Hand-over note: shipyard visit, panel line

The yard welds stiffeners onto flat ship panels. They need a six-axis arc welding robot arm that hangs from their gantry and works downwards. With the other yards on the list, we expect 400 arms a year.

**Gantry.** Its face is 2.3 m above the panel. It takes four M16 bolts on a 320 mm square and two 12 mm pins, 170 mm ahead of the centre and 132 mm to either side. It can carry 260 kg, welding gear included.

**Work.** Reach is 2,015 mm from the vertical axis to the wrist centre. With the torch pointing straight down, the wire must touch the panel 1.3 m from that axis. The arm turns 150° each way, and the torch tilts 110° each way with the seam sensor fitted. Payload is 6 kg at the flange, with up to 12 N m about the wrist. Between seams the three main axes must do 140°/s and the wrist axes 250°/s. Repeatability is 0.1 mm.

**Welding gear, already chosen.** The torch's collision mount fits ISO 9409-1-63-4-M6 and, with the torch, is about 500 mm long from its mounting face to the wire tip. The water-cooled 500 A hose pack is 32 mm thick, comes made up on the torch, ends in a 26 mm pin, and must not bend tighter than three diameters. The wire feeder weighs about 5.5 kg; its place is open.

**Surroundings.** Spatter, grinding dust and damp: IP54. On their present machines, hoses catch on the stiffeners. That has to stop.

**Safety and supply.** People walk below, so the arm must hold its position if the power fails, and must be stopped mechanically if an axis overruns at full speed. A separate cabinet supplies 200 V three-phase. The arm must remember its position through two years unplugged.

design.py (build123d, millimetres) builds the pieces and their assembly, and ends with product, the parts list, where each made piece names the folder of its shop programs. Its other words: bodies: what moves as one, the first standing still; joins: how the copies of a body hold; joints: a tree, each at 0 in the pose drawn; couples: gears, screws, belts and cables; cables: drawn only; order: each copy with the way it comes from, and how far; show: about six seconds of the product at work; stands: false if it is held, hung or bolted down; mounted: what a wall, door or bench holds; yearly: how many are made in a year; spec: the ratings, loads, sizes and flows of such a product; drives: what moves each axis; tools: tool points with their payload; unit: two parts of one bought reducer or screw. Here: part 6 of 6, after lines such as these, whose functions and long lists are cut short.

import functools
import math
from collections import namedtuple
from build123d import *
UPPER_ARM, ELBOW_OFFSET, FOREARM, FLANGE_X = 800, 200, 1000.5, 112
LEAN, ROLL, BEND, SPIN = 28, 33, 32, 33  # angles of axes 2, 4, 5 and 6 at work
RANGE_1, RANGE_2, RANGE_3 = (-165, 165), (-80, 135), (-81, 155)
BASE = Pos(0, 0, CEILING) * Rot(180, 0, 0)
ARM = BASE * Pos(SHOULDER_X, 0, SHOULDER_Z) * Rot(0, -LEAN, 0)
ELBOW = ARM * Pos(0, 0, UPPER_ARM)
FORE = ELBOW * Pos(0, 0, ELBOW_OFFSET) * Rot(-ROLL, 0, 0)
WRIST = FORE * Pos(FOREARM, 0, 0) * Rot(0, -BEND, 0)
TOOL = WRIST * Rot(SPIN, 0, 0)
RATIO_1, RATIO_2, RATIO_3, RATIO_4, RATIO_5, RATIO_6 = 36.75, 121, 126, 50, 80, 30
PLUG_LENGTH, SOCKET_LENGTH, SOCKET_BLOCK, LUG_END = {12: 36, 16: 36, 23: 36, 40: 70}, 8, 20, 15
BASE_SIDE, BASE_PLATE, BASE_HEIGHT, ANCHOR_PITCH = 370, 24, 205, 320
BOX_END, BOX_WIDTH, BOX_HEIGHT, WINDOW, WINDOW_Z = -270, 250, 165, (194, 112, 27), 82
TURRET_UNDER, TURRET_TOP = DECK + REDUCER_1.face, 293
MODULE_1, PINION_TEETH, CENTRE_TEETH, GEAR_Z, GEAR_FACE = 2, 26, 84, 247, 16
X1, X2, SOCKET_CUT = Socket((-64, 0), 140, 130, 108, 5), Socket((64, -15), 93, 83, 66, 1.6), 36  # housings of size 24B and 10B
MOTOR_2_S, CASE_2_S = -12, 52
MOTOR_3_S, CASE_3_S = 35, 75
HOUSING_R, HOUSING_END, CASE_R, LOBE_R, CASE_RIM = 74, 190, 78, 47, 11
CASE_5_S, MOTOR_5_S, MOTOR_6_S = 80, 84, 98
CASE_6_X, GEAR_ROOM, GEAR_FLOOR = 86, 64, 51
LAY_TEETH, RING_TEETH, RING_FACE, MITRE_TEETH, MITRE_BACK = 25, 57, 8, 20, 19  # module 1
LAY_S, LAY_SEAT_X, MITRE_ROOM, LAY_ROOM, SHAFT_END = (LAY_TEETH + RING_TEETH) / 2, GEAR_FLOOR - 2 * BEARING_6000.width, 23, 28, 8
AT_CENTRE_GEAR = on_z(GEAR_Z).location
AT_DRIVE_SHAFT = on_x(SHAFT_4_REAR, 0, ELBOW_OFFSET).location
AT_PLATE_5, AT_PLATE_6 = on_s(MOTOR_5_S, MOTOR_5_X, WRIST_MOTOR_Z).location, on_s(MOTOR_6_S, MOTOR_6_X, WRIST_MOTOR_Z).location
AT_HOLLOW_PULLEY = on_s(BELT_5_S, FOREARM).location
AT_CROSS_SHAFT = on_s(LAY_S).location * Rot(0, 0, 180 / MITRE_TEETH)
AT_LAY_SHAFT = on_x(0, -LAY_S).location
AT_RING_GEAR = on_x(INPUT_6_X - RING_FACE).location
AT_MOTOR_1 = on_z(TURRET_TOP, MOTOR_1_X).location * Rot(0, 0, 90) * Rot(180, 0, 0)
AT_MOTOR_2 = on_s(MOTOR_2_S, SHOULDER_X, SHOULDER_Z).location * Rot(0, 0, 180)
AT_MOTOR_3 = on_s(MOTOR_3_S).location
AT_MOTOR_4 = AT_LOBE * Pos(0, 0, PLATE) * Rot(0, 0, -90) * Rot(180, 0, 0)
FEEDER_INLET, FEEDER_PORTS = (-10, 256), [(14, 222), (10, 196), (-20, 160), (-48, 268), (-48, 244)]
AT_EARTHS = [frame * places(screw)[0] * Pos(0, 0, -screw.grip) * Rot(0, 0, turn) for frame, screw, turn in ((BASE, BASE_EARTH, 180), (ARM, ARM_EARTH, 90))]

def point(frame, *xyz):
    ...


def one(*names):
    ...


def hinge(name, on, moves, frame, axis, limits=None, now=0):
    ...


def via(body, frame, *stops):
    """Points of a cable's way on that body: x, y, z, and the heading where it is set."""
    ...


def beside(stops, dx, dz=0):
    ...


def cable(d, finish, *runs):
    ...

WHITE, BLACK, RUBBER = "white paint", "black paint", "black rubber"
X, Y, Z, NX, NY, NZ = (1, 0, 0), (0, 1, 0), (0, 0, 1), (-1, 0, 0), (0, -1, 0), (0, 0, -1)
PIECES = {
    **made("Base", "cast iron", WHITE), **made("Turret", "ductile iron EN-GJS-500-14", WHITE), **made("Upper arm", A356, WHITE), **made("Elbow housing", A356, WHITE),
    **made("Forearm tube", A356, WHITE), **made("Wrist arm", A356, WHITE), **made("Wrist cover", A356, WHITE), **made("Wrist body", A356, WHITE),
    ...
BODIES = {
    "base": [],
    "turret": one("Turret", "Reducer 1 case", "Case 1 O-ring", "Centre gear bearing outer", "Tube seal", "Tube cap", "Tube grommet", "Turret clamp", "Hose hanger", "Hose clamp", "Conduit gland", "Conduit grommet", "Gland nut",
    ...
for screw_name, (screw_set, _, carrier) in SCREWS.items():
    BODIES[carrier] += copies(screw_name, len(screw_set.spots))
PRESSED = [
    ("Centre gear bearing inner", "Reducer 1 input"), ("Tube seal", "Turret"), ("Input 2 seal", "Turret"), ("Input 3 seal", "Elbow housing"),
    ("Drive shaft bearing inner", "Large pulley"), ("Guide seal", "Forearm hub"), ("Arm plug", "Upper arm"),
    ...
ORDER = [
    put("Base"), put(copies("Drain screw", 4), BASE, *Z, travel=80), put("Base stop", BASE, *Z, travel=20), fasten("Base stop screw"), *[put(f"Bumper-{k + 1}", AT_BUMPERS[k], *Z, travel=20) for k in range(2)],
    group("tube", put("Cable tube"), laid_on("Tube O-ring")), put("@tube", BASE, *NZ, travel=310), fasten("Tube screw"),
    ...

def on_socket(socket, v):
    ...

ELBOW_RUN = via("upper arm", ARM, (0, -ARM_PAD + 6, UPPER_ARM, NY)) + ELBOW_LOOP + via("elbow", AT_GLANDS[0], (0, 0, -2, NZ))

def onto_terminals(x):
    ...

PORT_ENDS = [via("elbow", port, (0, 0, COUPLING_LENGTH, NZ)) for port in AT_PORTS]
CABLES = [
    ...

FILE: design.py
    *[cable(8, look, via("elbow", ELBOW, (-515, -25 - 12 * k, 380), (-455, 8 - 12 * k, 262 - 18 * k), (-385, y, z + 4)), PORT_ENDS[k])
      for k, (look, (y, z)) in enumerate(zip(("red rubber", "blue rubber", RUBBER), FEEDER_PORTS))],
    cable(4, "green rubber", via("base", BASE, (*on_socket(X1, 38), X), (-165, -40, WINDOW_Z + 24)), via("base", AT_EARTHS[0], (LUG_END + 8, 0, 4, NX), (LUG_END, 0, 2.8, NX))),
    cable(4, "green rubber", via("upper arm", AT_EARTHS[1], (LUG_END, 0, 2.8, X)), via("upper arm", ARM, (17, -143, UPPER_ARM + 29), (12, -159, UPPER_ARM + 33)), beside(ELBOW_RUN, 0, -9), onto_terminals(110)),
]


def move(seconds, *angles, steady=False):
    return {"move": {f"axis {k + 1}": angle for k, angle in enumerate(angles)}, "seconds": seconds, "steady": steady}


def seam(station):
    return [move(0.7, station - 9.3, 0.3, 0, 5.1, 5.1, 11.5, steady=True), move(0.7, station - 18.2, 1.6, 0.7, 7.9, 10.6, 20.4, steady=True), move(0.4, station - 18.2, -7.8, -20.7, 1.1, 20.1, 10.5)]


SHOW = [*seam(0), move(0.8, -90, -10, -22, -20, 20, -30), move(0.4, -90, 0, -0.2, 0, 0, 0), *seam(-90), move(1.7, 60, -15, -15, -33, -50, -60), move(0.7, 0, -10, -22, -8, 10, -10), move(0.4, 0, 0, 0, 0, 0, 0)]

product = {
    "name": "Six-axis hollow-wrist arc welding robot, ceiling mounted",
    "yearly": 400,
    "pieces": PIECES,
    "bodies": BODIES,
    "joins": [[*one(a, b), "press"] for a, b in PRESSED],
    # Ranges are the arm's. The torch clears axis 5 to 133 degrees. The seam sensor meets the wrist arm from 104 degrees while it is turned toward it, and its cable
    # allows about one turn of axis 6; the controller keeps both limits while the sensor is fitted
    "joints": [
        hinge("axis 1", "base", "turret", BASE * Pos(0, 0, TURRET_UNDER), Z, RANGE_1),
        hinge("axis 2", "turret", "upper arm", ARM * Pos(0, -CASE_2_S, 0), Y, RANGE_2, -LEAN),
        hinge("axis 3", "upper arm", "elbow", ELBOW * Pos(0, -CASE_3_S, 0), NY, RANGE_3),
        hinge("axis 4", "elbow", "forearm", FORE * Pos(HOUSING_END, 0, 0), NX, (-180, 180), ROLL),
        hinge("axis 5", "forearm", "wrist", WRIST * Pos(0, -CASE_5_S, 0), NY, (-130, 130), BEND),
        hinge("axis 6", "wrist", "flange", WRIST * Pos(CASE_6_X, 0, 0), X, (-360, 360), SPIN),
        hinge("centre gear", "turret", "centre gear", BASE * AT_CENTRE_GEAR, Z),
        hinge("rotor 1", "turret", "rotor 1", BASE * AT_MOTOR_1, NZ),
        hinge("rotor 2", "turret", "rotor 2", BASE * AT_MOTOR_2, Z),
        hinge("rotor 3", "elbow", "rotor 3", ELBOW * AT_MOTOR_3, Z),
        hinge("input 4", "elbow", "input 4", ELBOW * AT_DRIVE_SHAFT, NZ),
        hinge("rotor 4", "elbow", "rotor 4", ELBOW * AT_MOTOR_4, Z),
        hinge("input 5", "forearm", "input 5", FORE * AT_HOLLOW_PULLEY, Z),
        hinge("rotor 5", "forearm", "rotor 5", FORE * AT_PLATE_5, Z),
        hinge("input 6", "wrist", "input 6", WRIST * AT_RING_GEAR, Z),
        hinge("lay shaft", "wrist", "lay shaft", WRIST * AT_LAY_SHAFT * Pos(0, 0, LAY_SEAT_X), Z),
        hinge("cross shaft", "wrist", "cross shaft", WRIST * AT_CROSS_SHAFT * Pos(0, 0, MITRE_BACK), Z),
        hinge("rotor 6", "forearm", "rotor 6", FORE * AT_PLATE_6, Z),
    ],
    "couples": [
        {"follows": "centre gear", "drive": "axis 1", "ratio": -RATIO_1, "between": one("Reducer 1 input", "Reducer 1 carrier"), "unit": True},
        {"follows": "rotor 1", "drive": "centre gear", "ratio": -CENTRE_TEETH / PINION_TEETH, "between": one("Pinion", "Centre gear")},
        {"follows": "rotor 2", "drive": "axis 2", "ratio": -RATIO_2, "between": one("Reducer 2 input gear", "Reducer 2 carrier"), "unit": True},
        {"follows": "rotor 3", "drive": "axis 3", "ratio": -RATIO_3, "between": one("Reducer 3 input gear", "Reducer 3 carrier"), "unit": True},
        {"follows": "input 4", "drive": "axis 4", "ratio": -RATIO_4, "between": one("Reducer 4 wave generator", "Reducer 4 flexspline"), "unit": True},
        {"follows": "rotor 4", "drive": "input 4", "between": one("Small pulley", "Large pulley"), "belt": "Belt 4-1"},
        {"follows": "input 5", "drive": "axis 5", "ratio": -RATIO_5, "between": one("Reducer 5 wave generator", "Reducer 5 flexspline"), "unit": True},
        {"follows": "rotor 5", "drive": "input 5", "between": one("Bend pulley", "Hollow pulley"), "belt": "Belt 5-1"},
        {"follows": "input 6", "drive": "axis 6", "ratio": -RATIO_6, "between": one("Reducer 6 wave generator", "Reducer 6 flexspline"), "unit": True},
        {"follows": "lay shaft", "drive": "input 6", "ratio": -RING_TEETH / LAY_TEETH, "between": one("Lay shaft", "Ring gear")},
        {"follows": "cross shaft", "drive": "lay shaft", "ratio": -1, "between": one("Mitre gear-1", "Mitre gear-2")},
        {"follows": "rotor 6", "drive": "cross shaft", "between": one("Wrist pulley-1", "Wrist pulley-2"), "belt": "Belt 6-1"},
    ],
    # Motor torque x ratio x efficiency (0.85 cycloidal, 0.7 to 0.75 strain wave, 0.64 with the gears of axis 6); peaks stay under the motors' threefold and the reducers' limits.
    # Axis 5 allows 0.33 N m for the seals of its reducer: (0.64 x 28 / 20 x 0.97 - 0.33) x 80 x 0.75 = 32 N m. Axis 6 allows 0.13 N m at the motor for its seals and gears.
    "drives": [
        {"joint": "axis 1", "by": one("Base motor stator-1", "Base motor rotor-1"), "rated": 800, "peak": 2400, "speed": 160, "brake": True},
        {"joint": "axis 2", "by": one("Base motor stator-2", "Base motor rotor-2"), "rated": 820, "peak": 2460, "speed": 160, "brake": True},
        {"joint": "axis 3", "by": one("Elbow motor stator", "Elbow motor rotor"), "rated": 405, "peak": 1020, "speed": 160, "brake": True},
        {"joint": "axis 4", "by": one("Forearm motor stator", "Forearm motor rotor"), "rated": 74, "peak": 210, "speed": 300, "brake": True},
        {"joint": "axis 5", "by": one("Wrist motor stator-1", "Wrist motor rotor-1"), "rated": 30, "peak": 74, "speed": 300, "brake": True},
        {"joint": "axis 6", "by": one("Wrist motor stator-2", "Wrist motor rotor-2"), "rated": 22, "peak": 50, "speed": 500, "brake": True, "with": "axis 5"},
    ],
    "tools": [{"on": "Tool flange-1", "at": point(TOOL, FLANGE_X, 0, 0), "payload_kg": 6}],
    "cables": CABLES,
    "order": ORDER,
    "show": SHOW,
    "stands": False,
    "mounted": ["Base-1"],
    # 195 kg for the arm; feeder, torch and sensor are estimated at 9 kg.
    "spec": {"grams": 204000, "volts": 200, "ip": 54, "mates": [["Tool flange-1", "PCD 63"], ["Base-1", f"holes {ANCHOR_PITCH}"]]},
}
